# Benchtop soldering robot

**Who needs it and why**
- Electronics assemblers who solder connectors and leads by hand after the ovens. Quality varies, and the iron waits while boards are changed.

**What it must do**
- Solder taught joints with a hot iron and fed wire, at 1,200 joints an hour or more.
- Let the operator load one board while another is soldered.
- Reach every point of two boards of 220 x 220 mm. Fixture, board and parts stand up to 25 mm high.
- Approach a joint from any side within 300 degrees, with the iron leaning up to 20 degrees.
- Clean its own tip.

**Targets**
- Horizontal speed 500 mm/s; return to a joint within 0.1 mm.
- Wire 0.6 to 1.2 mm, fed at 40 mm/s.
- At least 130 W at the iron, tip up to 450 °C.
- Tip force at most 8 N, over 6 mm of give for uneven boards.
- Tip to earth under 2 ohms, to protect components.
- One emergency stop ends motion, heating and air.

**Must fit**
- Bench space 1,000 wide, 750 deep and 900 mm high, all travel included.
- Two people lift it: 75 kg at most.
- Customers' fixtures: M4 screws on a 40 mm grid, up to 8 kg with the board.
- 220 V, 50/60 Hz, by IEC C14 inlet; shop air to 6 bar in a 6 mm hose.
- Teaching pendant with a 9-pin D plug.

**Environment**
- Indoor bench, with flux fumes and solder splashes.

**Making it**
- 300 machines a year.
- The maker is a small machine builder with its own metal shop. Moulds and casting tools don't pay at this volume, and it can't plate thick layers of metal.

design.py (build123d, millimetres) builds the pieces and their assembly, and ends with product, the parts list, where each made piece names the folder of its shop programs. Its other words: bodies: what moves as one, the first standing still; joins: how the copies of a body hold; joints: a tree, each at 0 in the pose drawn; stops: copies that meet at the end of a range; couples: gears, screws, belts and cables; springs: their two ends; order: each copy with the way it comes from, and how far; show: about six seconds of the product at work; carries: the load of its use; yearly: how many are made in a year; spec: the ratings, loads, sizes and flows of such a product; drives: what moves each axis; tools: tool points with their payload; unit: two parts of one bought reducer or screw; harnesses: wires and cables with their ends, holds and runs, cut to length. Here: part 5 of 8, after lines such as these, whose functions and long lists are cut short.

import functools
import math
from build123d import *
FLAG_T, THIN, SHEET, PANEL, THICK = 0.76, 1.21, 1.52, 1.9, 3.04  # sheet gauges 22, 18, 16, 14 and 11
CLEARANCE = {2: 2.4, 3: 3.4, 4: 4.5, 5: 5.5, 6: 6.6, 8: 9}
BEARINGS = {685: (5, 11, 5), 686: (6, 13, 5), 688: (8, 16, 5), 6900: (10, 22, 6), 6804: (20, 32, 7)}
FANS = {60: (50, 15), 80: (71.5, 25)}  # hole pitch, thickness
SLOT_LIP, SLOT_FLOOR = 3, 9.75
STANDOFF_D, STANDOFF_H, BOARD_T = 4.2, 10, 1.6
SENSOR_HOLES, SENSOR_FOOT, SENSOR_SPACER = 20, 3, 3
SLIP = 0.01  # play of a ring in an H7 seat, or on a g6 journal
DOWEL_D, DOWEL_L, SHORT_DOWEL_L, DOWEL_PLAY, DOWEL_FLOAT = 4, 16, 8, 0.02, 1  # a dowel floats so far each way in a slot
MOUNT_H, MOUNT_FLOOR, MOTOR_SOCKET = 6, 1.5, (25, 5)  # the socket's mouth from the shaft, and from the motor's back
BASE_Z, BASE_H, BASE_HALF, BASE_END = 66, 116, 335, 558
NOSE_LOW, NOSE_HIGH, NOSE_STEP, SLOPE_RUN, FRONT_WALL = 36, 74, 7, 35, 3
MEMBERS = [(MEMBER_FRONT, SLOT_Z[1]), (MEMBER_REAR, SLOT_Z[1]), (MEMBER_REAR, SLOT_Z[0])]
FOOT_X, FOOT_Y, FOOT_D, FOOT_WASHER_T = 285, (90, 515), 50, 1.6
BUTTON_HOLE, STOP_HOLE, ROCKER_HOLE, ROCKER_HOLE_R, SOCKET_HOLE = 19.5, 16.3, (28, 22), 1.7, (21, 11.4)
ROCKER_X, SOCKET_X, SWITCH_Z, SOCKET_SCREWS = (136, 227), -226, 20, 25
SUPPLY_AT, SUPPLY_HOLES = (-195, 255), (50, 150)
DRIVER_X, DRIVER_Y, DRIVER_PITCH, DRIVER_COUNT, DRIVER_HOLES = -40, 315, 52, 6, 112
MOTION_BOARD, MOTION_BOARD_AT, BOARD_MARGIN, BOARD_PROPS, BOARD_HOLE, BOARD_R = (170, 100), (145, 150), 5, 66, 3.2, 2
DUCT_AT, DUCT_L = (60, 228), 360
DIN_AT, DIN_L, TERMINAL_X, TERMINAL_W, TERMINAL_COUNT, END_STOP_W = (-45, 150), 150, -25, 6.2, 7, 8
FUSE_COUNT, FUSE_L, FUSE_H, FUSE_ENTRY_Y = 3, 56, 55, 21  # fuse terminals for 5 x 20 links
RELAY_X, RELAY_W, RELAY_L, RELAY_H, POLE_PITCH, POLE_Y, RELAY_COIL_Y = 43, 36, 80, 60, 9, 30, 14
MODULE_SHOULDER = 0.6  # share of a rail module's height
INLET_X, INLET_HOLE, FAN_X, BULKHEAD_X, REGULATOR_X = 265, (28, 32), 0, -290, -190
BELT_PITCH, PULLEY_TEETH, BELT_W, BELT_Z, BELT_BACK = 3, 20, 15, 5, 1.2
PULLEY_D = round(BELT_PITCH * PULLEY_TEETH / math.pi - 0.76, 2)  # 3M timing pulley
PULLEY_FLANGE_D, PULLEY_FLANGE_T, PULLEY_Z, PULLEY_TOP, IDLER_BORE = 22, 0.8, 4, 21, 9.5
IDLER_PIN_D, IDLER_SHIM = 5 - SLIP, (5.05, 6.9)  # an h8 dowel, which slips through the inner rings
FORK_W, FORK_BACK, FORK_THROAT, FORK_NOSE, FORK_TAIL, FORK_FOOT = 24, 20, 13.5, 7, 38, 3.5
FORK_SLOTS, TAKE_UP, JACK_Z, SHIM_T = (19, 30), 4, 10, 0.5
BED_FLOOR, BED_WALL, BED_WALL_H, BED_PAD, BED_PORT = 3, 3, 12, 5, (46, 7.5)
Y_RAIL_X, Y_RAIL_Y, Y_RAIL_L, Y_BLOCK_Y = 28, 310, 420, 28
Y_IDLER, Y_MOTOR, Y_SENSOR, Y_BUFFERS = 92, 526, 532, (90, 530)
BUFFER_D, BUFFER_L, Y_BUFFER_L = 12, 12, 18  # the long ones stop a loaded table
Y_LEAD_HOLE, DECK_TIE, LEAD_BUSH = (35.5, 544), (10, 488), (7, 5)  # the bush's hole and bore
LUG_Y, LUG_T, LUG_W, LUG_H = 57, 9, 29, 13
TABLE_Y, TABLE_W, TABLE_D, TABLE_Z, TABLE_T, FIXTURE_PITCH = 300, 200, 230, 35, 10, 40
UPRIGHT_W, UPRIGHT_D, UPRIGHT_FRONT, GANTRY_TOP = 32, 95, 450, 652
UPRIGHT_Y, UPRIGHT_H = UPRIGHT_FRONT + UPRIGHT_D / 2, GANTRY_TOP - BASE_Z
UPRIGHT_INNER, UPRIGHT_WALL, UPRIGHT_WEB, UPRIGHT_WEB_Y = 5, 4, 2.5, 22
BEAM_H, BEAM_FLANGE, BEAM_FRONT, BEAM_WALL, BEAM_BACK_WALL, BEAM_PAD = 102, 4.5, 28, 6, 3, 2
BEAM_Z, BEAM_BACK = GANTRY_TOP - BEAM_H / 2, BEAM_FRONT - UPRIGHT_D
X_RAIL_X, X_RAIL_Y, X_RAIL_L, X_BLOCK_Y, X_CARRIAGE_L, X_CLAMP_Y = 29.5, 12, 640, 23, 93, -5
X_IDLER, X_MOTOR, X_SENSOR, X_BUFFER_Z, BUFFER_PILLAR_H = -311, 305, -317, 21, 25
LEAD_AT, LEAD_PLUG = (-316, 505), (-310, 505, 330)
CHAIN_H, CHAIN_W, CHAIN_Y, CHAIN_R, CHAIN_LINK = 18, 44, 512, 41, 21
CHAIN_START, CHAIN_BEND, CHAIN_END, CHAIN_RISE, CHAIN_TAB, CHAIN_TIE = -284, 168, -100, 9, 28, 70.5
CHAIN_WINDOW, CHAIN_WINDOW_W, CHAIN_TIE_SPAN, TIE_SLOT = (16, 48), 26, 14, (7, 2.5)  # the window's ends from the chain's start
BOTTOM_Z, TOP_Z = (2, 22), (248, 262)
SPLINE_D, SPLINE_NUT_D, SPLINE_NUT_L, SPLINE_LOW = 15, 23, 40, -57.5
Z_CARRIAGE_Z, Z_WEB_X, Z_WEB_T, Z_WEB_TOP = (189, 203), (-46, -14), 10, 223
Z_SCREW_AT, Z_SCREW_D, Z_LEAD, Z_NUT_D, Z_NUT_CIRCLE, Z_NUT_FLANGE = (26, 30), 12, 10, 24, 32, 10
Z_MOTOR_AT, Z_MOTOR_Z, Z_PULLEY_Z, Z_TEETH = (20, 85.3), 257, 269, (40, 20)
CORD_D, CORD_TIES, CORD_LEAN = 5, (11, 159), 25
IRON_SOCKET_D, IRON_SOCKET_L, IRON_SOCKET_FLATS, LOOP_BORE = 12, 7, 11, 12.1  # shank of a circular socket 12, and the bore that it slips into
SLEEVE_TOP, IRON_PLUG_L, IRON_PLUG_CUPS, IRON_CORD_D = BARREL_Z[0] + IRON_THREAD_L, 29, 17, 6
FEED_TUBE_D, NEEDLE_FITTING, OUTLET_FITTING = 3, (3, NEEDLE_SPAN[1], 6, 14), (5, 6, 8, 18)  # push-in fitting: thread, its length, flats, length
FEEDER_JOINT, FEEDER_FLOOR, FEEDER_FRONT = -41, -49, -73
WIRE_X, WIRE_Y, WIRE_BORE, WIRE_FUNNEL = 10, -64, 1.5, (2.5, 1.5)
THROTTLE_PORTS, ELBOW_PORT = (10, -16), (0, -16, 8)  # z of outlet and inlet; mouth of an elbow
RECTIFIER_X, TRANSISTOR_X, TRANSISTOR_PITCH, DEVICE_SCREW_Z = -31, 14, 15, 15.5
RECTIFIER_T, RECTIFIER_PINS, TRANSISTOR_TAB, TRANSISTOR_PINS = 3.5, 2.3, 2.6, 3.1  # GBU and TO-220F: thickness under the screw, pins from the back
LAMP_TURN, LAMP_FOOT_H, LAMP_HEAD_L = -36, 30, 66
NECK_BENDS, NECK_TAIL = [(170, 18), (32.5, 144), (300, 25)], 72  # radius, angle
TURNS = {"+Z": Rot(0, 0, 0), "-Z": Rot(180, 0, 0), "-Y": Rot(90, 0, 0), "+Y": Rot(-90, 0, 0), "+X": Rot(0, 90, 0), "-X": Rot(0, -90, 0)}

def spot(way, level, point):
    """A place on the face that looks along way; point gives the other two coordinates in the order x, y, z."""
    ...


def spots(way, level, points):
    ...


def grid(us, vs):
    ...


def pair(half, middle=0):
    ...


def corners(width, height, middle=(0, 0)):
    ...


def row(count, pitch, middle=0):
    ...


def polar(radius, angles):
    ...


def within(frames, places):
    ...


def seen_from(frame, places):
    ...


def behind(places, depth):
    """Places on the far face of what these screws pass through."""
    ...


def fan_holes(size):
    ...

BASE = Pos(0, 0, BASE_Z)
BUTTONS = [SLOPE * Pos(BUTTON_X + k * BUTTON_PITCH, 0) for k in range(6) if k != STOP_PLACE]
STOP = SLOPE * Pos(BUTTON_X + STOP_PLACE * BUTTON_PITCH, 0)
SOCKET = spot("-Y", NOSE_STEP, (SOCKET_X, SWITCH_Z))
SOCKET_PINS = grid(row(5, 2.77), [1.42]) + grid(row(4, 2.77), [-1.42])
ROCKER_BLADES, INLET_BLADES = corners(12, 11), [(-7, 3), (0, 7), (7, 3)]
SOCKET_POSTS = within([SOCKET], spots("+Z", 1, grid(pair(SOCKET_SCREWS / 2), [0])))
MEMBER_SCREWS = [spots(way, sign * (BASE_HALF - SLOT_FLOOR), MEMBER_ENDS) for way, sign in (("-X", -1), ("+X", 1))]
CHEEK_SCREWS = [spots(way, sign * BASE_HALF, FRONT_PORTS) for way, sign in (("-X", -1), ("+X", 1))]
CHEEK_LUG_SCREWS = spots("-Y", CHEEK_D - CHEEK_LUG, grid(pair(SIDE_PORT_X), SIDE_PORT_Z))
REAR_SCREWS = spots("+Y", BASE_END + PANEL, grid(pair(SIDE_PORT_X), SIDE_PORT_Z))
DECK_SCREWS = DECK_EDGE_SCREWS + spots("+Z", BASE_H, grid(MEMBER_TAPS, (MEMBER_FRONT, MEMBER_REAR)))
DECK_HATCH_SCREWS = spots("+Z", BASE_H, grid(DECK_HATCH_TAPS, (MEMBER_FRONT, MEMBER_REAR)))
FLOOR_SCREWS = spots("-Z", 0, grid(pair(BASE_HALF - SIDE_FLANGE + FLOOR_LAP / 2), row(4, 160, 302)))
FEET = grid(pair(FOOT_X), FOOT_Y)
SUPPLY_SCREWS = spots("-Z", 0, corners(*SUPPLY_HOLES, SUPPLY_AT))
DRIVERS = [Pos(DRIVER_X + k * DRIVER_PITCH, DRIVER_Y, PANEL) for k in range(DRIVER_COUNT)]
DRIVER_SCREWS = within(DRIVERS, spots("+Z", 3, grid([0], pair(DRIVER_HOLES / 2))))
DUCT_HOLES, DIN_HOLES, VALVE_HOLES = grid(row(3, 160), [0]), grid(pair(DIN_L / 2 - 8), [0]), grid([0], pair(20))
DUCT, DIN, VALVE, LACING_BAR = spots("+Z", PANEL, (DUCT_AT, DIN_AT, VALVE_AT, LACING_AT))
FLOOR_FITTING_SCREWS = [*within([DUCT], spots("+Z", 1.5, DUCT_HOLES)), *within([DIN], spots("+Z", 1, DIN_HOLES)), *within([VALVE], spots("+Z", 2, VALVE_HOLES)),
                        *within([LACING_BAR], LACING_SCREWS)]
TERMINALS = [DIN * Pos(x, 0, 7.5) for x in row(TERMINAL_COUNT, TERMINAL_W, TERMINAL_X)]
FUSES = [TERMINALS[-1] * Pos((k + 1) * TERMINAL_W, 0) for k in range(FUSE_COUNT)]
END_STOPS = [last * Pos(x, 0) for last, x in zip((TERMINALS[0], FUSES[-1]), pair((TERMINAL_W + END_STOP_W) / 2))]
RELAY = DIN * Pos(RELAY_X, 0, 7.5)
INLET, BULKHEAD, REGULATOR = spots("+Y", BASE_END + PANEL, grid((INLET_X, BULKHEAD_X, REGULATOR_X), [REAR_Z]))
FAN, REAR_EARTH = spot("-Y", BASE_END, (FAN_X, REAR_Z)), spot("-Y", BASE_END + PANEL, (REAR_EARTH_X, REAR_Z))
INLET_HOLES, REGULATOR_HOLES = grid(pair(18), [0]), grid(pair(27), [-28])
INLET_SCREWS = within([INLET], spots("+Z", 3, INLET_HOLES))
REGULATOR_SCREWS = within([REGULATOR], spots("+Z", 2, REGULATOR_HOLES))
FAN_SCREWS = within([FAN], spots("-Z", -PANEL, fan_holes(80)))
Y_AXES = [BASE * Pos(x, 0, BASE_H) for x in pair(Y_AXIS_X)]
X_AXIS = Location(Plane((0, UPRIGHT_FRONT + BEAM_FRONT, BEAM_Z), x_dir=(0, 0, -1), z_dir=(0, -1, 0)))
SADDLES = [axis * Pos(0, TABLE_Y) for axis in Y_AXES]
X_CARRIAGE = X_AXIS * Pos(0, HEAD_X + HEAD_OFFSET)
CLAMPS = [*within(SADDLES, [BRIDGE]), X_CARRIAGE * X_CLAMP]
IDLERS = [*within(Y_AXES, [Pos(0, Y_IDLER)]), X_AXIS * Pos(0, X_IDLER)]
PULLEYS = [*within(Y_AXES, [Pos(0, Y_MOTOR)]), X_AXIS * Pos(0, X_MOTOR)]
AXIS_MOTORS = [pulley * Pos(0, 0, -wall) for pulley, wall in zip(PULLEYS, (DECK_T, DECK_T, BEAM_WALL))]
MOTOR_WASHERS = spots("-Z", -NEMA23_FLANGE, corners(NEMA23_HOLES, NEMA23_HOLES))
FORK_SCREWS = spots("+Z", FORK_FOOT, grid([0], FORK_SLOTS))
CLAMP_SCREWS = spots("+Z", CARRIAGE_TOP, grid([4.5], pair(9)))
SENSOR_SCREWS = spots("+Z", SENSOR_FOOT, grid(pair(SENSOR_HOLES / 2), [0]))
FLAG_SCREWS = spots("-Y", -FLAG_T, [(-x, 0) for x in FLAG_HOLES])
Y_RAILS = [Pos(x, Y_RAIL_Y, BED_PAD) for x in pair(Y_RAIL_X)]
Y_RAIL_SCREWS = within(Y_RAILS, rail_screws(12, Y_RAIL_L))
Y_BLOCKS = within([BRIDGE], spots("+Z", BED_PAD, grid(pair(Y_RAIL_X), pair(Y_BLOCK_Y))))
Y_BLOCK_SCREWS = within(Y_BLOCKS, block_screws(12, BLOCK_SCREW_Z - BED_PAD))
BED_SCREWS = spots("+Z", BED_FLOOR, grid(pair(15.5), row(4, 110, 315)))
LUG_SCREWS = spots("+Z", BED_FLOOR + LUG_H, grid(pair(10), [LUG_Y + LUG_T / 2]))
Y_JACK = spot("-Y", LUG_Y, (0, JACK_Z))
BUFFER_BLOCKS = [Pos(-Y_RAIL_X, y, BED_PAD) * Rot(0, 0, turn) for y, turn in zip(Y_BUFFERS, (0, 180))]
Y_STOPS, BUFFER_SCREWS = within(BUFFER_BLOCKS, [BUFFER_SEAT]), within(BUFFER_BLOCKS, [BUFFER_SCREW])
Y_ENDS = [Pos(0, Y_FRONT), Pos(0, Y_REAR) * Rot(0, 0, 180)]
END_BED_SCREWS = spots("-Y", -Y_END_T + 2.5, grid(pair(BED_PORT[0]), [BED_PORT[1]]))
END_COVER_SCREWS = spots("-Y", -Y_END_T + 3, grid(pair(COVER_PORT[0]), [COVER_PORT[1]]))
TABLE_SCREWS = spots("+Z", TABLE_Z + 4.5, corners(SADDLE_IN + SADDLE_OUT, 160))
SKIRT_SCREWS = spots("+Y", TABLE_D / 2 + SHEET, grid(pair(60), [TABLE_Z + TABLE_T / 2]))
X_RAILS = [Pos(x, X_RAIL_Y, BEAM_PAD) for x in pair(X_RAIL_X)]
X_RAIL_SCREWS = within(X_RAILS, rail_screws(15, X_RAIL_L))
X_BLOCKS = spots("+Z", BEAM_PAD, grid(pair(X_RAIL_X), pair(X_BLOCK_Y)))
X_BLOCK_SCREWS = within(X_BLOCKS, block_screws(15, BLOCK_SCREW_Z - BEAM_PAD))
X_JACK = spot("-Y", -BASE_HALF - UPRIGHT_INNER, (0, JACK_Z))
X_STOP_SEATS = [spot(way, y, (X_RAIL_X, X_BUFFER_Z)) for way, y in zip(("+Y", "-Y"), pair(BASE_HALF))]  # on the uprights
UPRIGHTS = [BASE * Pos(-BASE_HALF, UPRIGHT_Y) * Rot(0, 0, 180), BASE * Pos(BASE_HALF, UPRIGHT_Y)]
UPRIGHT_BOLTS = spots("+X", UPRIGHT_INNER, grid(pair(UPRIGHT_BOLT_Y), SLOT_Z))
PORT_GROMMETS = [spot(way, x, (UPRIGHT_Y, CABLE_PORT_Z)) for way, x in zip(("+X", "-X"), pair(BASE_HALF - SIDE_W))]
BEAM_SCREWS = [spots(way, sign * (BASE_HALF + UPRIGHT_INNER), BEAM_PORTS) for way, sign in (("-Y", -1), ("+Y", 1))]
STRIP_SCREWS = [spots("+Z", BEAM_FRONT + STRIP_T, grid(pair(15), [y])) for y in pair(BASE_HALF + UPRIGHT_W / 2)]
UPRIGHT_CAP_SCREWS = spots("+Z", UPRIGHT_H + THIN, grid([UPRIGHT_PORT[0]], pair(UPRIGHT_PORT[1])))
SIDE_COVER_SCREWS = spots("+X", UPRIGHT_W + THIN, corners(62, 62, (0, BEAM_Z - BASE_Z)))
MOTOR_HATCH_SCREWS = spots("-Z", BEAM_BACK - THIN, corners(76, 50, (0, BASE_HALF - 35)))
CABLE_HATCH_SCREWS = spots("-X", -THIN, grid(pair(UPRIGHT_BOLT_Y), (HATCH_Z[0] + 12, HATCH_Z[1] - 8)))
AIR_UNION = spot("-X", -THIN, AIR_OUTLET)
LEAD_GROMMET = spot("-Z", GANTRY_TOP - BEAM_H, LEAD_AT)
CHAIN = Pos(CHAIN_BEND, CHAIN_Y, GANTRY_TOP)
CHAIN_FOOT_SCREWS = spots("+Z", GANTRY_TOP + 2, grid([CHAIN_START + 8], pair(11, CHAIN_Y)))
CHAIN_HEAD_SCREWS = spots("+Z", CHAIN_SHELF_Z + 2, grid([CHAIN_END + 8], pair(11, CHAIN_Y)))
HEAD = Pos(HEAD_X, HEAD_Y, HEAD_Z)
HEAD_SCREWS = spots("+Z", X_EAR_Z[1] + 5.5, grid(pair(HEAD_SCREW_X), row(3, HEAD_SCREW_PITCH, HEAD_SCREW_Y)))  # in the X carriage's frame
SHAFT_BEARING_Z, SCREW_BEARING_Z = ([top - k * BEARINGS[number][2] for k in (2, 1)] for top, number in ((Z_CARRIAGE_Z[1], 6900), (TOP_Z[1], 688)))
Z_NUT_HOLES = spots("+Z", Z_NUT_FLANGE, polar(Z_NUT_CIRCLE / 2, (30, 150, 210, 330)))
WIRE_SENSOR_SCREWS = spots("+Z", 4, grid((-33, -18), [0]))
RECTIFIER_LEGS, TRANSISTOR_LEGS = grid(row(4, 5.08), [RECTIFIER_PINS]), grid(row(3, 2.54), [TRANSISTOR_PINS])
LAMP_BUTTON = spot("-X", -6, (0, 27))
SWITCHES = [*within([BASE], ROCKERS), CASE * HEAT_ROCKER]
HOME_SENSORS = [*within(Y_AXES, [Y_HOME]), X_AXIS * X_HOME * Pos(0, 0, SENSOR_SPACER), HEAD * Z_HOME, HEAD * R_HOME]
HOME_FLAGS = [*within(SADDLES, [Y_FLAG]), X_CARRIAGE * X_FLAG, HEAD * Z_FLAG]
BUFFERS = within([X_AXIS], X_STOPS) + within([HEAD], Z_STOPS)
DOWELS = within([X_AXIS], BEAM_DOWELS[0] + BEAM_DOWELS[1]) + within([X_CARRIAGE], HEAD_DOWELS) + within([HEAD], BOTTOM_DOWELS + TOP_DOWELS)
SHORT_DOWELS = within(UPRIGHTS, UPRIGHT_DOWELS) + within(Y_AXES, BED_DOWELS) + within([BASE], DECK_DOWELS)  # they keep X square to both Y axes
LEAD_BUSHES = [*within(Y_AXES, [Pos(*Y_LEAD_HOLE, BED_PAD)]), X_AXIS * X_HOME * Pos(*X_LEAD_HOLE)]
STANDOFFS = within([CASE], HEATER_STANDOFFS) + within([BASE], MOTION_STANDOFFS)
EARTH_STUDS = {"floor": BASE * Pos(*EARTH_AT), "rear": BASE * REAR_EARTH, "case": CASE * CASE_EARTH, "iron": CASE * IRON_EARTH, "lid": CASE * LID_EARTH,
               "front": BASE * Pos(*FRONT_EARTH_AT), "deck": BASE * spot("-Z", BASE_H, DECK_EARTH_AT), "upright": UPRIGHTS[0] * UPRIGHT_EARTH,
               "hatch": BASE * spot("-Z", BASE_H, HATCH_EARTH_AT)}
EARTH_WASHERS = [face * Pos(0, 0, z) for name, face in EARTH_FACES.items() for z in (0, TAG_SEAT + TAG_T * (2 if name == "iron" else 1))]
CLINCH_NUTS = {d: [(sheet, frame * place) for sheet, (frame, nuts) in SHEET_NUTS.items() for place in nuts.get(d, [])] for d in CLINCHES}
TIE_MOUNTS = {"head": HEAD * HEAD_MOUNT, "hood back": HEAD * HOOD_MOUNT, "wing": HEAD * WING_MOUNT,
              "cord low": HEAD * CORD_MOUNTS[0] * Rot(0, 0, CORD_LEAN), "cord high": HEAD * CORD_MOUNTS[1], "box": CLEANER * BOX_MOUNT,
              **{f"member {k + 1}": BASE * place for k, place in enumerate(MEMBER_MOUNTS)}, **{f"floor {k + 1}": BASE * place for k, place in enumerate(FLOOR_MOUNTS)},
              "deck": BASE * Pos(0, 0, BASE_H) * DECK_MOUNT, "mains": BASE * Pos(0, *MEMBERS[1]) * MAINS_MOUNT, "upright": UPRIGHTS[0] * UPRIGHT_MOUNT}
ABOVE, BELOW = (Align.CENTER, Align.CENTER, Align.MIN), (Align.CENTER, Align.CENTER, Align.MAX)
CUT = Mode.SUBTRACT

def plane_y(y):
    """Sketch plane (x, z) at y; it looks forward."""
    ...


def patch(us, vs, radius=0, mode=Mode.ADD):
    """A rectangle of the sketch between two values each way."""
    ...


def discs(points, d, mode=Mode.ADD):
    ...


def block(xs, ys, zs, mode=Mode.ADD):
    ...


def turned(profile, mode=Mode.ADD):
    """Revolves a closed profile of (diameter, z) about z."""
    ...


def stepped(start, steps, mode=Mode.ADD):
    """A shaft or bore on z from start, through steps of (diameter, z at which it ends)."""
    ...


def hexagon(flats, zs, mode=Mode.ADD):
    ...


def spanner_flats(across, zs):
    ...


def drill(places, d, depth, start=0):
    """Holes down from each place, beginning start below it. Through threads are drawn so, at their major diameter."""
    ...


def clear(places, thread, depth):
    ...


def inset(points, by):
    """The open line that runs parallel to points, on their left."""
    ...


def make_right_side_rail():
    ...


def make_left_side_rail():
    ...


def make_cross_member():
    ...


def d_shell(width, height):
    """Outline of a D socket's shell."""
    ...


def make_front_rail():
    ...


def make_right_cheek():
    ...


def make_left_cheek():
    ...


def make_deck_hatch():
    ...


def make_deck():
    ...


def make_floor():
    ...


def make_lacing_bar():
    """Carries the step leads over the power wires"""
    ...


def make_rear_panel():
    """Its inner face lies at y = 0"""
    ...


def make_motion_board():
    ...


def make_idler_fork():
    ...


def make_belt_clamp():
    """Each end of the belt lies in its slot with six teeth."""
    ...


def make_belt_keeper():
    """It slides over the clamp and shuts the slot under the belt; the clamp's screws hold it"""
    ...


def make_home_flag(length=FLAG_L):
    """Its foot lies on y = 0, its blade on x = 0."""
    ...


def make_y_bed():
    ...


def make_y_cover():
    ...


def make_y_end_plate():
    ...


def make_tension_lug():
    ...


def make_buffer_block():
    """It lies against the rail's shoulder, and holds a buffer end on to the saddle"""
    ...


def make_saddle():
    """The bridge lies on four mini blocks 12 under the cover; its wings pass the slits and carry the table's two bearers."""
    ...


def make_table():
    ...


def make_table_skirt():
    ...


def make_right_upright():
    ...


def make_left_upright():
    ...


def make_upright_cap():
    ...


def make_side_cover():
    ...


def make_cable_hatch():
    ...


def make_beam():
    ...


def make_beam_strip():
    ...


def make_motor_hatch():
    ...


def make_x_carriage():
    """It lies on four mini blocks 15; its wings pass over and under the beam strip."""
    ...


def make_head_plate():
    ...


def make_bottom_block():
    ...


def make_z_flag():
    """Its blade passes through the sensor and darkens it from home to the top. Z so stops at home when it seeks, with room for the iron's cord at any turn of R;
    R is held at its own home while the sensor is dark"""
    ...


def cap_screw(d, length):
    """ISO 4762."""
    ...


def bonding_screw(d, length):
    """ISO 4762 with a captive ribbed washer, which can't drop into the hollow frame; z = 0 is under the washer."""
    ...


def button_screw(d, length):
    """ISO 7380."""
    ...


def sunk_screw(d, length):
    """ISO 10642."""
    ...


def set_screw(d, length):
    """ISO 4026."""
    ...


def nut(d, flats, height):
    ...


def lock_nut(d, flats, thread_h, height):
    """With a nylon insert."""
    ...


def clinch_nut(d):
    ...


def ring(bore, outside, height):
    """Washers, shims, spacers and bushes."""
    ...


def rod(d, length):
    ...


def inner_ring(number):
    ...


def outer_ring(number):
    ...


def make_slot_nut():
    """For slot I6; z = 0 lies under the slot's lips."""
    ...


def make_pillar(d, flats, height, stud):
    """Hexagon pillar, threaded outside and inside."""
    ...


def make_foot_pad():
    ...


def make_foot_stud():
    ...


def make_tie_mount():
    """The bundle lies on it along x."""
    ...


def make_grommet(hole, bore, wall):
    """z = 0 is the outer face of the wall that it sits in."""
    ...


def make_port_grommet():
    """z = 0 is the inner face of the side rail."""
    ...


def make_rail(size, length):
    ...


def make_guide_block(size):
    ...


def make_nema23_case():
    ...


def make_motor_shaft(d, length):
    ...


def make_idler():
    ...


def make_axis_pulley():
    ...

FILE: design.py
def make_belt(wheels, back, width):
    """A belt's back round two wheels of (centre, diameter); its teeth are left out, and an open belt's ends, which meet in the clamp, are drawn joined"""
    (a, da), (b, db) = wheels
    heading, lean = math.degrees(math.atan2(b[1] - a[1], b[0] - a[0])), math.degrees(math.acos((da - db) / 2 / math.dist(a, b)))

    def loop(grow):
        touch = [[(c[0] + x, c[1] + y) for x, y in polar(d / 2 + grow, pair(lean, heading))] for c, d in wheels]
        far = [(c[0] + x, c[1] + y) for (c, d), turn in zip(wheels, (180, 0)) for x, y in polar(d / 2 + grow, [heading + turn])]
        with BuildSketch() as outline:
            with BuildLine():
                for k in (0, 1):
                    ThreePointArc(touch[k][0], far[k], touch[k][1])
                    Line(touch[0][k], touch[1][k])
            make_face()
        return outline.sketch

    with BuildPart() as part:
        extrude(loop(back), width)
        extrude(loop(0), width, mode=CUT)
    return part.part


def make_axis_belt(idler, motor):
    return make_belt([((0, idler), PULLEY_D), ((0, motor), PULLEY_D)], BELT_BACK, BELT_W)


def make_ball_screw():
    with BuildPart() as part:
        stepped(BOTTOM_Z[1] - 5, [(6, BOTTOM_Z[1]), (8, BOTTOM_Z[1] + 1), (Z_SCREW_D, TOP_Z[0] - 1), (10.4, SCREW_BEARING_Z[0]), (8 - SLIP, TOP_Z[1]), (8, Z_PULLEY_Z), (6, Z_PULLEY_Z + 16)])
        block((2.5, 4), pair(3), (Z_PULLEY_Z + 1, Z_PULLEY_Z + 16), CUT)
    return part.part


def make_ball_nut():
    with BuildPart() as part:
        with BuildSketch():
            Circle(20)
            Rectangle(40, 30, mode=Mode.INTERSECT)
        extrude(amount=Z_NUT_FLANGE)
        stepped(-32, [(Z_NUT_D - 0.02, 0)])
        stepped(-32, [(Z_SCREW_D + 0.1, Z_NUT_FLANGE)], CUT)
        clear(Z_NUT_HOLES, 4, Z_NUT_FLANGE)
    return part.part


def make_spline_shaft():
    low, top = Z_CARRIAGE_Z
    with BuildPart() as part:
        stepped(SPLINE_LOW, [(SPLINE_D, low - 1), (13.5, SHAFT_BEARING_Z[0]), (10 - SLIP, top), (10, top + 8)])
        drill(spots("+Z", low, grid(pair(SPLINE_D / 2), [0])), 3, low - SPLINE_LOW)  # ball tracks
    return part.part


def make_spline_nut():
    with BuildPart() as part:
        with BuildSketch():
            Circle(SPLINE_NUT_D / 2)
            Circle(SPLINE_D / 2 + 0.03, mode=CUT)
            discs(grid(pair(SPLINE_D / 2), [0]), 2.94)  # rows of balls
        extrude(amount=SPLINE_NUT_L)
        block((SPLINE_NUT_D / 2 - 2, SPLINE_NUT_D), pair(1.75), pair(10, SPLINE_NUT_L / 2), CUT)  # keyway
    return part.part


def make_buffer(length):
    with BuildPart() as part:
        stepped(-4, [(4, 0), (BUFFER_D, length)])
    return part.part


def make_home_sensor():
    with BuildPart() as part:
        block(pair(13), pair(3), (0, SENSOR_FOOT))
        block(pair(6.7), pair(3), (0, 15))
        block(pair(3), pair(3), (6, 15), CUT)
        clear(SENSOR_SCREWS, 3, SENSOR_FOOT)
    return part.part


def make_cable_chain():
    """Its origin lies on the beam, under the middle of the bend."""
    start, end, top = CHAIN_START - CHAIN_BEND, CHAIN_END - CHAIN_BEND, 2 * CHAIN_R + CHAIN_RISE
    half, room = CHAIN_H / 2, CHAIN_W / 2 - 3
    lower, upper = (round(-(x + CHAIN_TAB) / CHAIN_LINK) for x in (start, end))
    pins = [((start + CHAIN_TAB) * (1 - k / lower), half) for k in range(lower)]
    pins += [(x, half + CHAIN_R + z) for x, z in polar(CHAIN_R, range(-90, 91, 30))]
    pins += [((end + CHAIN_TAB) * k / upper, half + 2 * CHAIN_R + CHAIN_RISE * min(k / (upper - 1), 1)) for k in range(1, upper + 1)]
    joints = [Pos(*p) * Rot(0, 0, math.degrees(math.atan2(b[1] - a[1], b[0] - a[0]))) for a, p, b in zip(pins, pins[1:], pins[2:])]
    with BuildPart() as part:
        with BuildSketch(Plane.XZ):
            Polygon(*inset(pins, -half), *reversed(inset(pins, half)), align=None)
            for x, z in ((start, 0), (end, top)):  # end links
                Polygon((x, z), (x + CHAIN_TAB, z), (x + CHAIN_TAB, z + CHAIN_H), (x + 14, z + CHAIN_H - 4), (x, z + 2), align=None)
        extrude(amount=CHAIN_W / 2, both=True)
        with BuildSketch(Plane.XZ):
            Polygon(*inset(pins, 2 - half), *reversed(inset(pins, half - 2)), align=None)
            for x, z in ((start, 0), (end, top)):
                patch((x, x + CHAIN_TAB + 1), (z + 2, z + CHAIN_H))
            patch((start + CHAIN_WINDOW[0], start + CHAIN_TIE + CHAIN_LINK), (0, half))  # no lower cross bars where the cables come up
            with Locations(*joints):  # gaps between the cross bars
                Rectangle(7, CHAIN_H + 4)
        extrude(amount=room, both=True, mode=CUT)
        with BuildSketch(plane_y(-CHAIN_W / 2), plane_y(CHAIN_W / 2)), Locations(*joints):  # seams of the links
            Rectangle(0.8, CHAIN_H + 4)
        extrude(amount=0.8, both=True, mode=CUT)
        clear(seen_from(CHAIN, CHAIN_FOOT_SCREWS + CHAIN_HEAD_SCREWS), 4, 2)
    return part.part


# ---- Bought electric and air parts. A panel part has z = 0 on the panel's face and its body below.
def make_button_body():
    with BuildPart() as part:
        turned([(0, -30), (16, -30), (16, -18), (19, -18), (19, 0), (22, 0), (22, 1), (19, 2.5), (14.1, 2.5), (14.1, -6), (0, -6)])
    return part.part


def make_stop_body():
    with BuildPart() as part:
        stepped(-34, [(15, -14), (16, 0), (20, 7)])
        stepped(-8, [(10.1, 7)], CUT)
    return part.part


def make_stop_knob():
    with BuildPart() as part:
        turned([(0, -5), (10, -5), (10, 10), (20, 10), (26, 14), (26, 20), (22, 23), (0, 24)])
    return part.part


def make_rocker_frame(panel):
    width, height = (size - 0.2 for size in ROCKER_HOLE)
    with BuildPart() as part:
        with BuildSketch():
            RectangleRounded(width + 4, height + 4, 1)
        extrude(amount=2)
        with BuildSketch():
            RectangleRounded(width, height, 1.7)
        extrude(amount=-20)
        with BuildSketch(Plane.XZ):  # barbs
            Polygon((-width / 2 - 0.6, -panel), (-width / 2, -panel - 6), (width / 2, -panel - 6), (width / 2 + 0.6, -panel), align=None)
        extrude(amount=4, both=True)
        block(pair(11.2), pair(8.7), (-6, 2), CUT)
        for x, y in ROCKER_BLADES:  # blades 6.3 x 0.8
            block(pair(0.4, x), pair(3.15, y), (-29, -20))
    return part.part


@functools.cache
def make_rocker():
    with BuildPart() as part:
        with BuildSketch(Plane.XZ):
            Polygon((-10, -3), (10, -3), (10.8, 2.5), (0, 3.5), (-9.8, 6.5), align=None)
        extrude(amount=8.65, both=True)
    return part.part


def make_pendant_socket():
    with BuildPart() as part:
        with BuildSketch():
            RectangleRounded(30.8, 12.5, 1)
            discs(grid(pair(SOCKET_SCREWS / 2), [0]), 3.1, CUT)
        extrude(amount=1)
        extrude(d_shell(17.5, 8), 7)
        extrude(d_shell(20, 10.7), -9)
        drill(spots("+Z", 7, SOCKET_PINS), 1.1, 5)
    return part.part


def make_mains_inlet():
    with BuildPart() as part:
        with BuildSketch():
            RectangleRounded(44, 35, 4)
            discs(INLET_HOLES, CLEARANCE[3], CUT)
        extrude(amount=3)
        with BuildSketch():
            RectangleRounded(INLET_HOLE[0] - 0.4, INLET_HOLE[1] - 0.4, 2)
        extrude(amount=-45)
        with BuildSketch(Plane.XY.offset(3)) as mouth:
            patch(pair(12.2), (-3, 13.3))
            chamfer(mouth.vertices().group_by(Axis.Y)[-1], 4.5)
        extrude(amount=-17, mode=CUT)
        block(pair(11), (-14, -6), (3, 4))  # fuse drawer
        for x, y in INLET_BLADES:
            block(pair(1, x), pair(2, y), (-14, 0))
            block(pair(0.4, x), pair(3.15, y), (-54, -45))
    return part.part


def make_fan(size):
    with BuildPart() as part:
        with BuildSketch():
            RectangleRounded(size, size, 4)
            Circle(size / 2 - 2, mode=CUT)
            Circle(size / 5)
            with PolarLocations(size / 3, 7):
                Rectangle(size / 3, 2, rotation=20)
            discs(fan_holes(size), CLEARANCE[4], CUT)
        extrude(amount=FANS[size][1])
    return part.part


def make_supply():
    with BuildPart() as part:
        block(pair(57.5), pair(107.5), (0, 30))
        block(pair(56), (-107.5, -92), (8, 30), CUT)
        block(pair(44), (-105, -92), (8, 20))  # terminal strip
        drill(spots("-Z", 0, corners(*SUPPLY_HOLES)), 4, 5)
    return part.part


def make_driver():
    with BuildPart() as part:
        block(pair(17), pair(61), (0, 3))
        block(pair(17), pair(50), (3, 66))
        for x in row(2, 5, -11):  # cooling fins
            block(pair(1.5, x), pair(50), (12, 66), CUT)
        block((2, 14), (-46, -14), (66, 76))  # step and direction
        block((2, 14), (12, 46), (66, 76))  # supply and motor
        clear(spots("+Z", 3, grid([0], pair(DRIVER_HOLES / 2))), 4, 3)
    return part.part


def make_duct():
    with BuildPart() as part:
        block(pair(DUCT_L / 2), pair(12.5), (0, 40))
        block(pair(DUCT_L / 2), pair(11), (1.5, 40), CUT)
        with Locations(*spots("+Z", 10, grid(row(17, 20), [0]))):
            Box(8, 25, 30, align=ABOVE, mode=CUT)
        clear(spots("+Z", 1.5, DUCT_HOLES), 4, 1.5)
    return part.part


def make_din_rail():
    with BuildPart() as part:
        with BuildSketch(Plane.YZ):  # DIN rail 35 x 7.5
            patch(pair(13.5), (0, 7.5))
            patch(pair(17.5), (6.5, 7.5))
            patch(pair(12.5), (1, 7.5), mode=CUT)
        extrude(amount=DIN_L / 2, both=True)
        clear(spots("+Z", 1, DIN_HOLES), 4, 1)
    return part.part


def make_rail_module(width, length, height):
    """A terminal or relay that clips over the DIN rail, whose face is z = 0."""
    with BuildPart() as part:
        with BuildSketch(Plane.YZ):
            patch(pair(length / 2), (-3, MODULE_SHOULDER * height))
            patch(pair(length / 4), (0, height))
            patch(pair(17.5), (-1, 0), mode=CUT)
            patch(pair(16.8), (-3, 0), mode=CUT)
        extrude(amount=width / 2, both=True)
    return part.part


def make_terminal():
    return make_rail_module(TERMINAL_W - 0.1, 44, 38)


def make_stop_relay():
    """The four poles' terminals lie on its shoulders, the coil's A1 and A2 on its top."""
    with BuildPart() as part:
        add(make_rail_module(RELAY_W, RELAY_L, RELAY_H))
        drill(spots("+Z", MODULE_SHOULDER * RELAY_H, grid(row(4, POLE_PITCH), pair(POLE_Y))), 2.5, 8)
        drill(spots("+Z", RELAY_H, grid(row(2, POLE_PITCH), [RELAY_COIL_Y])), 2, 8)
    return part.part


def make_air_valve():
    with BuildPart() as part:
        block(pair(11), pair(25), (0, 2))
        block(pair(11), pair(13), (2, 58))
        with Locations(Pos(0, 0, 14) * TURNS["+X"]):
            Cylinder(6, 56)
        drill([spot("-X", -28, (0, 14))], 6, 15)  # push-in 6
        drill([spot("+X", 28, (0, 14))], 4, 15)  # push-in 4
        clear(spots("+Z", 2, VALVE_HOLES), 4, 2)
    return part.part


def make_regulator():
    with BuildPart() as part:
        block(pair(33), (-36, -20), (0, 2))
        block(pair(20), (-40, -5), (2, 42))
        with Locations(Pos(0, -5, 22) * TURNS["+Y"]):
            Cylinder(15, 55, align=ABOVE)  # bowl
        with Locations(Pos(0, -40, 22) * TURNS["-Y"]):
            Cylinder(13, 16, align=ABOVE)  # knob
        with Locations((0, -22, 42)):
            Cylinder(14, 8, align=ABOVE)  # gauge
        drill([spot("-X", -20, (-12, 22)), spot("+X", 20, (-12, 22))], 6, 15)  # push-in 6
        clear(spots("+Z", 2, REGULATOR_HOLES), 4, 2)
    return part.part


def make_bulkhead():
    with BuildPart() as part:
        stepped(-20, [(14, 0), (12, 10)])
        hexagon(17, (0, 4))
        stepped(-20, [(6, -6), (4.5, -4), (6, 10)], CUT)  # push-in 6
    return part.part


def make_air_union():
    with BuildPart() as part:
        stepped(-9, [(10, 0)])
        hexagon(14, (0, 3))
        stepped(-9, [(5, 3)], CUT)  # M5 air ports
    return part.part


def make_throttle():
    outlet, inlet = THROTTLE_PORTS
    with BuildPart() as part:
        stepped(-22, [(11, 0), (8, outlet)])
        with Locations(Pos(0, 0, -9) * TURNS["-Y"]):
            Cylinder(3.5, 13, align=ABOVE)
        with Locations(Pos(0, 0, inlet) * TURNS["-X"]):
            Cylinder(4, 12, align=ABOVE)
        stepped(inlet, [(2, outlet - 14), (4, outlet)], CUT)
        drill([spot("-X", -12, (0, inlet))], 4, 14)  # push-in 4
    return part.part


def make_air_elbow():
    """M5 to push-in 4, which looks along -y."""
    with BuildPart() as part:
        stepped(-4, [(5, 0), (9, 13)])
        with Locations(Pos(0, 0, 8) * TURNS["-Y"]):
            Cylinder(4, 16, align=ABOVE)
        stepped(-4, [(2, 8)], CUT)
        drill([spot("-Y", -16, (0, 8))], 4, 17)
    return part.part


def make_tube_fitting(thread, depth, flats, length):
    """Inside thread to push-in 3, whose collet bites the feed tube."""
    with BuildPart() as part:
        hexagon(flats, (0, depth + 2))
        stepped(depth + 2, [(flats - 0.2, length)])
        stepped(0, [(thread, depth), (FEED_TUBE_D, length)], CUT)
    return part.part


def make_meter_case():
    with BuildPart() as part:
        with BuildSketch():
            RectangleRounded(48, 96, 2)
        extrude(amount=5)
        chamfer(part.faces().sort_by(Axis.Z)[-1].edges(), 1)
        block(pair(22.4), pair(45.8), (-72, 0))
        block(pair(18.5), (-10, 38), (4, 5), CUT)
        with BuildSketch(Plane.XY.offset(5)), Locations(*grid(row(3, 13), [-22]), *grid((0, 13), [-33])):  # keys
            SlotOverall(8, 5)
        extrude(amount=1)
    return part.part


def make_meter_display():
    with BuildPart() as part:
        block(pair(18.5), (-10, 38), (4, 5))
    return part.part


def make_meter_clip():
    with BuildPart() as part:
        block(pair(25), pair(50), (-SHEET - 10, -SHEET))
        block(pair(22.4), pair(45.8), (-SHEET - 10, -SHEET), CUT)
    return part.part


def make_rectifier():
    """GBU package; its legs are drawn as far as the board"""
    with BuildPart() as part:
        block(pair(11), (0, RECTIFIER_T), (2, 20.5))
        for x, y in RECTIFIER_LEGS:
            block(pair(1.2, x), pair(0.25, y), (0, 2))
        drill([spot("+Y", RECTIFIER_T, (0, DEVICE_SCREW_Z))], 3.5, RECTIFIER_T)
    return part.part


def make_power_transistor():
    """TO-220 full-pack; its legs are drawn as far as the board"""
    with BuildPart() as part:
        block(pair(5.1), (0, 4.7), (2.8, 11.8))
        block(pair(5.1), (0, TRANSISTOR_TAB), (11.8, 18.8))
        for x, y in TRANSISTOR_LEGS:
            block(pair(0.8, x), pair(0.25, y), (0, 2.8))
        drill([spot("+Y", TRANSISTOR_TAB, (0, DEVICE_SCREW_Z))], 3.2, TRANSISTOR_TAB)
    return part.part


def make_transformer():
    """A toroid with a potted centre."""
    with BuildPart() as part:
        stepped(0, [(100, 48)])
        fillet(part.edges().filter_by(GeomType.CIRCLE), 10)
        stepped(0, [(6.5, 24), (34, 48)], CUT)
    return part.part


def make_lamp_foot():
    with BuildPart() as part:
        turned([(0, -9), (8, -9), (8, 0), (34, 0), (34, 2), (28, 2), (28, 18), (12, 18), (8, LAMP_FOOT_H), (0, LAMP_FOOT_H)])
    return part.part


def make_gooseneck():
    with BuildPart() as part:
        with BuildLine(Plane.XZ) as neck:
            end, heading = (0, LAMP_FOOT_H), (0, 1)
            for radius, angle in NECK_BENDS:
                bend = JernArc(end, heading, radius, -angle)
                end, heading = bend @ 1, bend % 1
            Line(end, end + heading * NECK_TAIL)
        with BuildSketch(Plane.XY.offset(LAMP_FOOT_H)):
            Circle(2.75)
        sweep(path=neck.line)
    return part.part


def make_lamp_head():
    with BuildPart() as part:
        turned([(0, 0), (8, 0), (18, 18), (18, LAMP_HEAD_L), (15, LAMP_HEAD_L), (15, LAMP_HEAD_L - 3), (0, LAMP_HEAD_L - 3)])
        drill([LAMP_BUTTON], 13, 6, -6)
    return part.part


def make_wire_sensor(guide):
    """The wire runs along y; guide: the ends of its guide tube, which the wire enters by a funnel."""
    wire = FEEDER_FLOOR - WIRE_Y
    mouth = spot("+Y", guide[1], (0, wire))
    with BuildPart() as part:
        block((-37, -8), pair(4), (0, 4))
        block((-14, -6), pair(5), (0, wire + 5))
        block((-14, 3), pair(5), (wire - 5, wire + 5))
        with Locations(spot("+Y", guide[0], (0, wire))):
            Cylinder(1.5, guide[1] - guide[0], align=ABOVE)
        drill([mouth], WIRE_BORE, guide[1] - guide[0])
        with Locations(mouth):
            Cone(WIRE_BORE / 2, WIRE_FUNNEL[0] / 2, WIRE_FUNNEL[1], align=BELOW, mode=CUT)
        clear(WIRE_SENSOR_SCREWS, 3, 4)
    return part.part


def make_iron_socket():
    with BuildPart() as part:
        stepped(-IRON_SOCKET_L, [(IRON_SOCKET_D, 0), (15, 2), (10, 8)])
        spanner_flats(IRON_SOCKET_FLATS, (-IRON_SOCKET_L, 0))
    return part.part


def grip_flutes(d, zs):
    """The ribbed grip of a plug's coupling ring."""
    drill(spots("+Z", zs[1], polar(d / 2 + 0.2, range(10, 360, 20))), 1.2, zs[1] - zs[0])


def make_iron_plug():
    with BuildPart() as part:
        turned([(10, 2), (14, 2), (14, 9), (12, 10), (12, 22), (8, IRON_PLUG_L), (0, IRON_PLUG_L), (0, 8.5), (10, 8.5)])
        grip_flutes(14, (2, 10))
        stepped(IRON_PLUG_CUPS, [(IRON_CORD_D, IRON_PLUG_L)], CUT)  # the cord's braid ends in here
    return part.part


def make_accessory_plug():
    """z = 0 is where its cable enters."""
    with BuildPart() as part:
        turned([(0, 0), (9, 0), (13, -4), (13, -26), (17, -27), (17, -33), (13, -34), (13, -38), (0, -38)])
        turned([(12, -8), (13, -8), (13, -9), (12, -9)], CUT)  # seam of the cable clamp
        grip_flutes(17, (-34, -26))
    return part.part


def placed(frames, places, piece):
    """Copies of a piece at the same places in each frame."""
    return [place * piece for place in within(frames, places)]


def levels(*heights):
    return [Pos(0, 0, z) for z in heights]


if __name__ == "__main__":
    assembly = Compound(children=[
        BASE * make_left_side_rail(),  # Left side rail-1
        BASE * make_right_side_rail(),  # Right side rail-1
        *placed([BASE], [Pos(0, y, z) for y, z in MEMBERS], make_cross_member()),  # Cross member
        *placed([BASE], MEMBER_SCREWS[0] + MEMBER_SCREWS[1], bonding_screw(6, 20)),  # Member screw
        *placed(spots("+Z", 0, FEET), levels(0), make_foot_pad()),  # Foot pad
        *placed(spots("+Z", 0, FEET), levels(0), make_foot_stud()),  # Foot stud
        *placed(spots("-Z", BASE_Z, FEET), levels(FOOT_WASHER_T), nut(8, 13, 4)),  # Foot nut
        *placed(spots("-Z", BASE_Z, FEET), levels(0), ring(8.4, 16, FOOT_WASHER_T)),  # Foot washer
        BASE * make_left_cheek(),  # Left cheek-1
        BASE * make_right_cheek(),  # Right cheek-1
        *placed([BASE], CHEEK_LUG_SCREWS, cap_screw(4, 16)),  # Cheek lug screw
        BASE * make_front_rail(),  # Front rail-1
        *placed([BASE], CHEEK_SCREWS[0] + CHEEK_SCREWS[1], sunk_screw(4, 16)),  # Cheek screw
        BASE * Pos(0, 0, BASE_H) * make_deck(),  # Deck-1
        *placed([BASE], DECK_SCREWS, sunk_screw(4, 12)),  # Deck screw
        BASE * make_deck_hatch(),  # Deck hatch-1
        *placed([BASE], DECK_HATCH_SCREWS, sunk_screw(4, 12)),  # Deck hatch screw
        BASE * make_floor(),  # Floor-1
        *placed([BASE], FLOOR_SCREWS, button_screw(4, 10)),  # Floor screw
        BASE * Pos(0, BASE_END) * make_rear_panel(),  # Rear panel-1
        *placed([BASE], REAR_SCREWS, button_screw(4, 10)),  # Rear screw

        *placed([BASE], BUTTONS, make_button_body()),  # Button body
        *placed(within([BASE], BUTTONS), levels(-3.5), rod(14, 6.5)),  # Button cap
        *placed(within([BASE], BUTTONS), levels(-FRONT_WALL - 3), nut(19, 22, 3)),  # Button nut
        BASE * STOP * make_stop_body(),  # Stop switch-1
        BASE * STOP * make_stop_knob(),  # Stop knob-1
        BASE * STOP * Pos(0, 0, -FRONT_WALL - 3) * nut(16, 19, 3),  # Stop nut-1
        SWITCHES[0] * make_rocker_frame(FRONT_WALL),  # Drive switch-1
        SWITCHES[0] * make_rocker(),  # Drive rocker-1
        SWITCHES[1] * make_rocker_frame(FRONT_WALL),  # Mains switch-1
        SWITCHES[1] * make_rocker(),  # Mains rocker-1
        BASE * SOCKET * make_pendant_socket(),  # Pendant socket-1
        *placed([BASE], SOCKET_POSTS, make_pillar(3, 5, 5, 5)),  # Socket post

        BASE * Pos(*SUPPLY_AT, PANEL) * make_supply(),  # Power supply-1
        *placed([BASE], SUPPLY_SCREWS, button_screw(4, 6)),  # Supply screw
        *placed([BASE], DRIVERS, make_driver()),  # Stepper driver
        *placed([BASE], DRIVER_SCREWS, cap_screw(4, 8)),  # Driver screw
        *placed([place for _, place in CLINCH_NUTS[3]], levels(0), clinch_nut(3)),  # M3 clinch nut
        *placed([place for _, place in CLINCH_NUTS[4]], levels(0), clinch_nut(4)),  # M4 clinch nut
        *placed(STANDOFFS, levels(0), ring(3, STANDOFF_D, STANDOFF_H)),  # Standoff
        BASE * Pos(*MOTION_BOARD_AT, STANDOFF_H) * make_motion_board(),  # Motion board-1
        *placed(STANDOFFS, levels(STANDOFF_H + BOARD_T), cap_screw(3, 6)),  # Board screw
        BASE * DUCT * make_duct(),  # Wiring duct-1
        BASE * LACING_BAR * make_lacing_bar(),  # Lacing bar-1
        BASE * DIN * make_din_rail(),  # DIN rail-1
        *placed([BASE], TERMINALS[:1] + TERMINALS[3:], make_terminal()),  # Terminal
        BASE * TERMINALS[1] * make_terminal(),  # Neutral terminal-1
        BASE * TERMINALS[2] * make_terminal(),  # Earth terminal-1
        *placed([BASE], END_STOPS, make_rail_module(END_STOP_W, 44, 28)),  # End stop
        *placed([BASE], FUSES, make_rail_module(TERMINAL_W - 0.1, FUSE_L, FUSE_H)),  # Fuse terminal
        BASE * RELAY * make_stop_relay(),  # Stop relay-1
        BASE * VALVE * make_air_valve(),  # Air valve-1
        *placed([BASE], FLOOR_FITTING_SCREWS, button_screw(4, 6)),  # Fitting screw
        *placed(EARTH_STUDS.values(), levels(0), rod(4, 16)),  # Earth stud
        *placed(EARTH_WASHERS, levels(0), ring(4.3, 8, 0.5)),  # Toothed washer
        *placed(EARTH_WASHERS, levels(0.5), nut(4, 7, 3.2)),  # Earth nut
        BASE * INLET * make_mains_inlet(),  # Mains inlet-1
        *placed([BASE], INLET_SCREWS, button_screw(3, 10)),  # Inlet screw
        *placed([BASE], behind(INLET_SCREWS, 3 + PANEL), lock_nut(3, 5.5, 2.4, 4)),  # Inlet nut
        BASE * FAN * make_fan(80),  # Fan-1
        *placed([BASE], FAN_SCREWS, button_screw(4, 35)),  # Fan screw
        *placed([BASE * FAN], spots("+Z", FANS[80][1], fan_holes(80)), lock_nut(4, 7, 3.2, 5)),  # Fan nut
        BASE * REGULATOR * make_regulator(),  # Air regulator-1
        *placed([BASE], REGULATOR_SCREWS, button_screw(4, 6)),  # Regulator screw
        BASE * BULKHEAD * make_bulkhead(),  # Air inlet-1
        BASE * BULKHEAD * Pos(0, 0, -PANEL - 4) * nut(14, 17, 4),  # Air inlet nut-1

        *placed(AXIS_MOTORS, levels(0), make_nema23_case()),  # Axis motor
        *placed(AXIS_MOTORS, levels(0), make_motor_shaft(8, 21)),  # Axis motor shaft
        *placed(AXIS_MOTORS, MOTOR_WASHERS, ring(4.3, 9, 0.8)),  # Motor washer
        *placed(AXIS_MOTORS, within(MOTOR_WASHERS, levels(0.8)), cap_screw(4, 10)),  # Motor screw
        *placed(PULLEYS, levels(0), make_axis_pulley()),  # Axis pulley
        *placed(PULLEYS, [spot("+X", 8.5, (0, 1))], set_screw(4, 5)),  # Axis pulley screw
        *placed(IDLERS, levels(0), make_idler_fork()),  # Idler fork
        *placed(IDLERS, levels(0), make_idler()),  # Idler
        *placed(IDLERS, levels(PULLEY_Z, PULLEY_TOP - BEARINGS[685][2]), inner_ring(685)),  # Idler bearing inner
        *placed(IDLERS, levels(PULLEY_Z, PULLEY_TOP - BEARINGS[685][2]), outer_ring(685)),  # Idler bearing outer
        *placed(IDLERS, levels(FORK_FOOT, PULLEY_TOP), ring(*IDLER_SHIM, SHIM_T)),  # Idler shim
        *placed(IDLERS, levels(PULLEY_Z + BEARINGS[685][2]), ring(*IDLER_SHIM, PULLEY_TOP - PULLEY_Z - 2 * BEARINGS[685][2])),  # Idler spacer
        *placed(IDLERS, levels(0.5), rod(IDLER_PIN_D, 24)),  # Idler pin
        *placed(IDLERS, FORK_SCREWS, button_screw(4, 8)),  # Fork screw
        *placed(CLAMPS, levels(0), make_belt_clamp()),  # Belt clamp
        *placed(CLAMPS, levels(0), make_belt_keeper()),  # Belt keeper
        *placed(CLAMPS, CLAMP_SCREWS, sunk_screw(3, 10)),  # Belt clamp screw
        *placed(HOME_SENSORS, levels(0), make_home_sensor()),  # Home sensor
        *placed(HOME_SENSORS[:2] + HOME_SENSORS[3:], SENSOR_SCREWS, cap_screw(3, 6)),  # Sensor screw
        *placed(HOME_SENSORS[2:3], SENSOR_SCREWS, cap_screw(3, 10)),  # X sensor screw
        *placed(HOME_SENSORS[2:3], behind(SENSOR_SCREWS, SENSOR_FOOT), ring(3.2, 6, SENSOR_SPACER)),  # X sensor spacer
        *placed(HOME_FLAGS[:3], levels(0), make_home_flag()),  # Home flag
        HOME_FLAGS[3] * make_z_flag(),  # Z flag-1
        *placed(HOME_FLAGS, FLAG_SCREWS, button_screw(3, 6)),  # Flag screw
        *placed(BUFFERS, levels(0), make_buffer(BUFFER_L)),  # Buffer
        *placed(Y_AXES, Y_STOPS, make_buffer(Y_BUFFER_L)),  # Y buffer
        *placed(Y_AXES, BUFFER_BLOCKS, make_buffer_block()),  # Buffer block
        *placed(Y_AXES, BUFFER_SCREWS, cap_screw(4, 16)),  # Buffer screw
        X_AXIS * X_STOP_SEATS[0] * make_pillar(4, 8, BUFFER_PILLAR_H, 6),  # Buffer pillar-1
        *placed(DOWELS, levels(-DOWEL_L / 2), rod(DOWEL_D, DOWEL_L)),  # Dowel
        *placed(SHORT_DOWELS, levels(-SHORT_DOWEL_L / 2), rod(DOWEL_D, SHORT_DOWEL_L)),  # Short dowel

        *placed(LEAD_BUSHES[:2], levels(0), make_grommet(*LEAD_BUSH, BED_PAD)),  # Y lead bush
        LEAD_BUSHES[2] * make_grommet(*LEAD_BUSH, BEAM_PAD + BEAM_WALL),  # X lead bush-1
        *placed(TIE_MOUNTS.values(), levels(0), make_tie_mount()),  # Tie mount
        *placed(TIE_MOUNTS.values(), levels(MOUNT_FLOOR), button_screw(3, 5)),  # Tie mount screw

        *placed(Y_AXES, levels(0), make_y_bed()),  # Y bed
        *placed(Y_AXES, BED_SCREWS, button_screw(4, 8)),  # Bed screw
        *placed(Y_AXES, Y_RAILS, make_rail(12, Y_RAIL_L)),  # Y rail
        *placed(Y_AXES, Y_RAIL_SCREWS, cap_screw(3, 8)),  # Y rail screw
        *placed(SADDLES, Y_BLOCKS, make_guide_block(12)),  # Y block
        *placed(SADDLES, Y_BLOCK_SCREWS, cap_screw(3, 8)),  # Y block screw
        *placed(Y_AXES, levels(BELT_Z), make_axis_belt(Y_IDLER, Y_MOTOR)),  # Y belt
        *placed(Y_AXES, [Pos(0, LUG_Y, BED_FLOOR)], make_tension_lug()),  # Tension lug
        *placed(Y_AXES, LUG_SCREWS, cap_screw(4, 20)),  # Lug screw
        *placed(Y_AXES, [Y_JACK], cap_screw(4, 20)),  # Y jack screw
        *placed(SADDLES, levels(0), make_saddle()),  # Saddle
        *placed(Y_AXES, levels(0), make_y_cover()),  # Y cover
        *placed(Y_AXES, Y_ENDS, make_y_end_plate()),  # Y end plate
        *placed(within(Y_AXES, Y_ENDS), END_BED_SCREWS, button_screw(4, 12)),  # End bed screw
        *placed(within(Y_AXES, Y_ENDS), END_COVER_SCREWS, cap_screw(3, 10)),  # End cover screw
        *placed(SADDLES, levels(TABLE_Z), make_table()),  # Table
        *placed(SADDLES, TABLE_SCREWS, cap_screw(5, 12)),  # Table screw
        *placed(SADDLES, [Pos(0, TABLE_D / 2)], make_table_skirt()),  # Table skirt
        *placed(SADDLES, SKIRT_SCREWS, button_screw(3, 6)),  # Skirt screw

        UPRIGHTS[0] * make_left_upright(),  # Left upright-1
        UPRIGHTS[1] * make_right_upright(),  # Right upright-1
        *placed(UPRIGHTS, within(UPRIGHT_BOLTS, levels(-UPRIGHT_INNER - SLOT_LIP)), make_slot_nut()),  # Slot nut
        *placed(UPRIGHTS, UPRIGHT_BOLTS, bonding_screw(6, 14)),  # Upright bolt
        *placed([BASE], PORT_GROMMETS, make_port_grommet()),  # Port grommet
        *placed(UPRIGHTS, levels(UPRIGHT_H), make_upright_cap()),  # Upright cap
        *placed(UPRIGHTS, UPRIGHT_CAP_SCREWS, button_screw(4, 8)),  # Upright cap screw
        *placed(UPRIGHTS, [Pos(UPRIGHT_W, 0, BEAM_Z - BASE_Z)], make_side_cover()),  # Side cover
        *placed(UPRIGHTS, SIDE_COVER_SCREWS, button_screw(3, 6)),  # Side cover screw
        UPRIGHTS[0] * make_cable_hatch(),  # Cable hatch-1
        *placed(UPRIGHTS[:1], CABLE_HATCH_SCREWS, button_screw(3, 6)),  # Cable hatch screw
        UPRIGHTS[0] * AIR_UNION * make_air_union(),  # Air union-1
        UPRIGHTS[0] * AIR_UNION * Pos(0, 0, -THIN - 4) * nut(10, 13, 4),  # Air union nut-1
        X_AXIS * make_beam(),  # Beam-1
        *placed([X_AXIS], BEAM_SCREWS[0] + BEAM_SCREWS[1], bonding_screw(5, 20)),  # Beam screw
        *placed([X_AXIS], X_RAILS, make_rail(15, X_RAIL_L)),  # X rail
        *placed([X_AXIS], X_RAIL_SCREWS, cap_screw(3, 12)),  # X rail screw
        *placed([X_CARRIAGE], X_BLOCKS, make_guide_block(15)),  # X block
        *placed([X_CARRIAGE], X_BLOCK_SCREWS, cap_screw(3, 8)),  # X block screw
        X_AXIS * Pos(0, 0, BELT_Z) * make_axis_belt(X_IDLER, X_MOTOR),  # X belt-1
        X_AXIS * X_JACK * cap_screw(4, 14),  # X jack screw-1
        X_CARRIAGE * make_x_carriage(),  # X carriage-1
        X_AXIS * Pos(0, 0, BEAM_FRONT) * make_beam_strip(),  # Beam strip-1
        *placed([X_AXIS], STRIP_SCREWS[0] + STRIP_SCREWS[1], button_screw(4, 8)),  # Strip screw
        X_AXIS * Pos(0, BASE_HALF, BEAM_BACK) * make_motor_hatch(),  # Motor hatch-1
        *placed([X_AXIS], MOTOR_HATCH_SCREWS, button_screw(3, 6)),  # Motor hatch screw
        LEAD_GROMMET * make_grommet(10, CORD_D, BEAM_FLANGE),  # Cord grommet-1
        Pos(*LEAD_PLUG) * make_accessory_plug(),  # Accessory plug-1
        CHAIN * make_cable_chain(),  # Cable chain-1
        *placed(CHAIN_FOOT_SCREWS + CHAIN_HEAD_SCREWS, levels(0), button_screw(4, 6)),  # Chain screw

        HEAD * make_head_plate(),  # Head plate-1
        *placed([X_CARRIAGE], HEAD_SCREWS, cap_screw(4, 12)),  # Head screw
        HEAD * make_bottom_block(),  # Bottom block-1
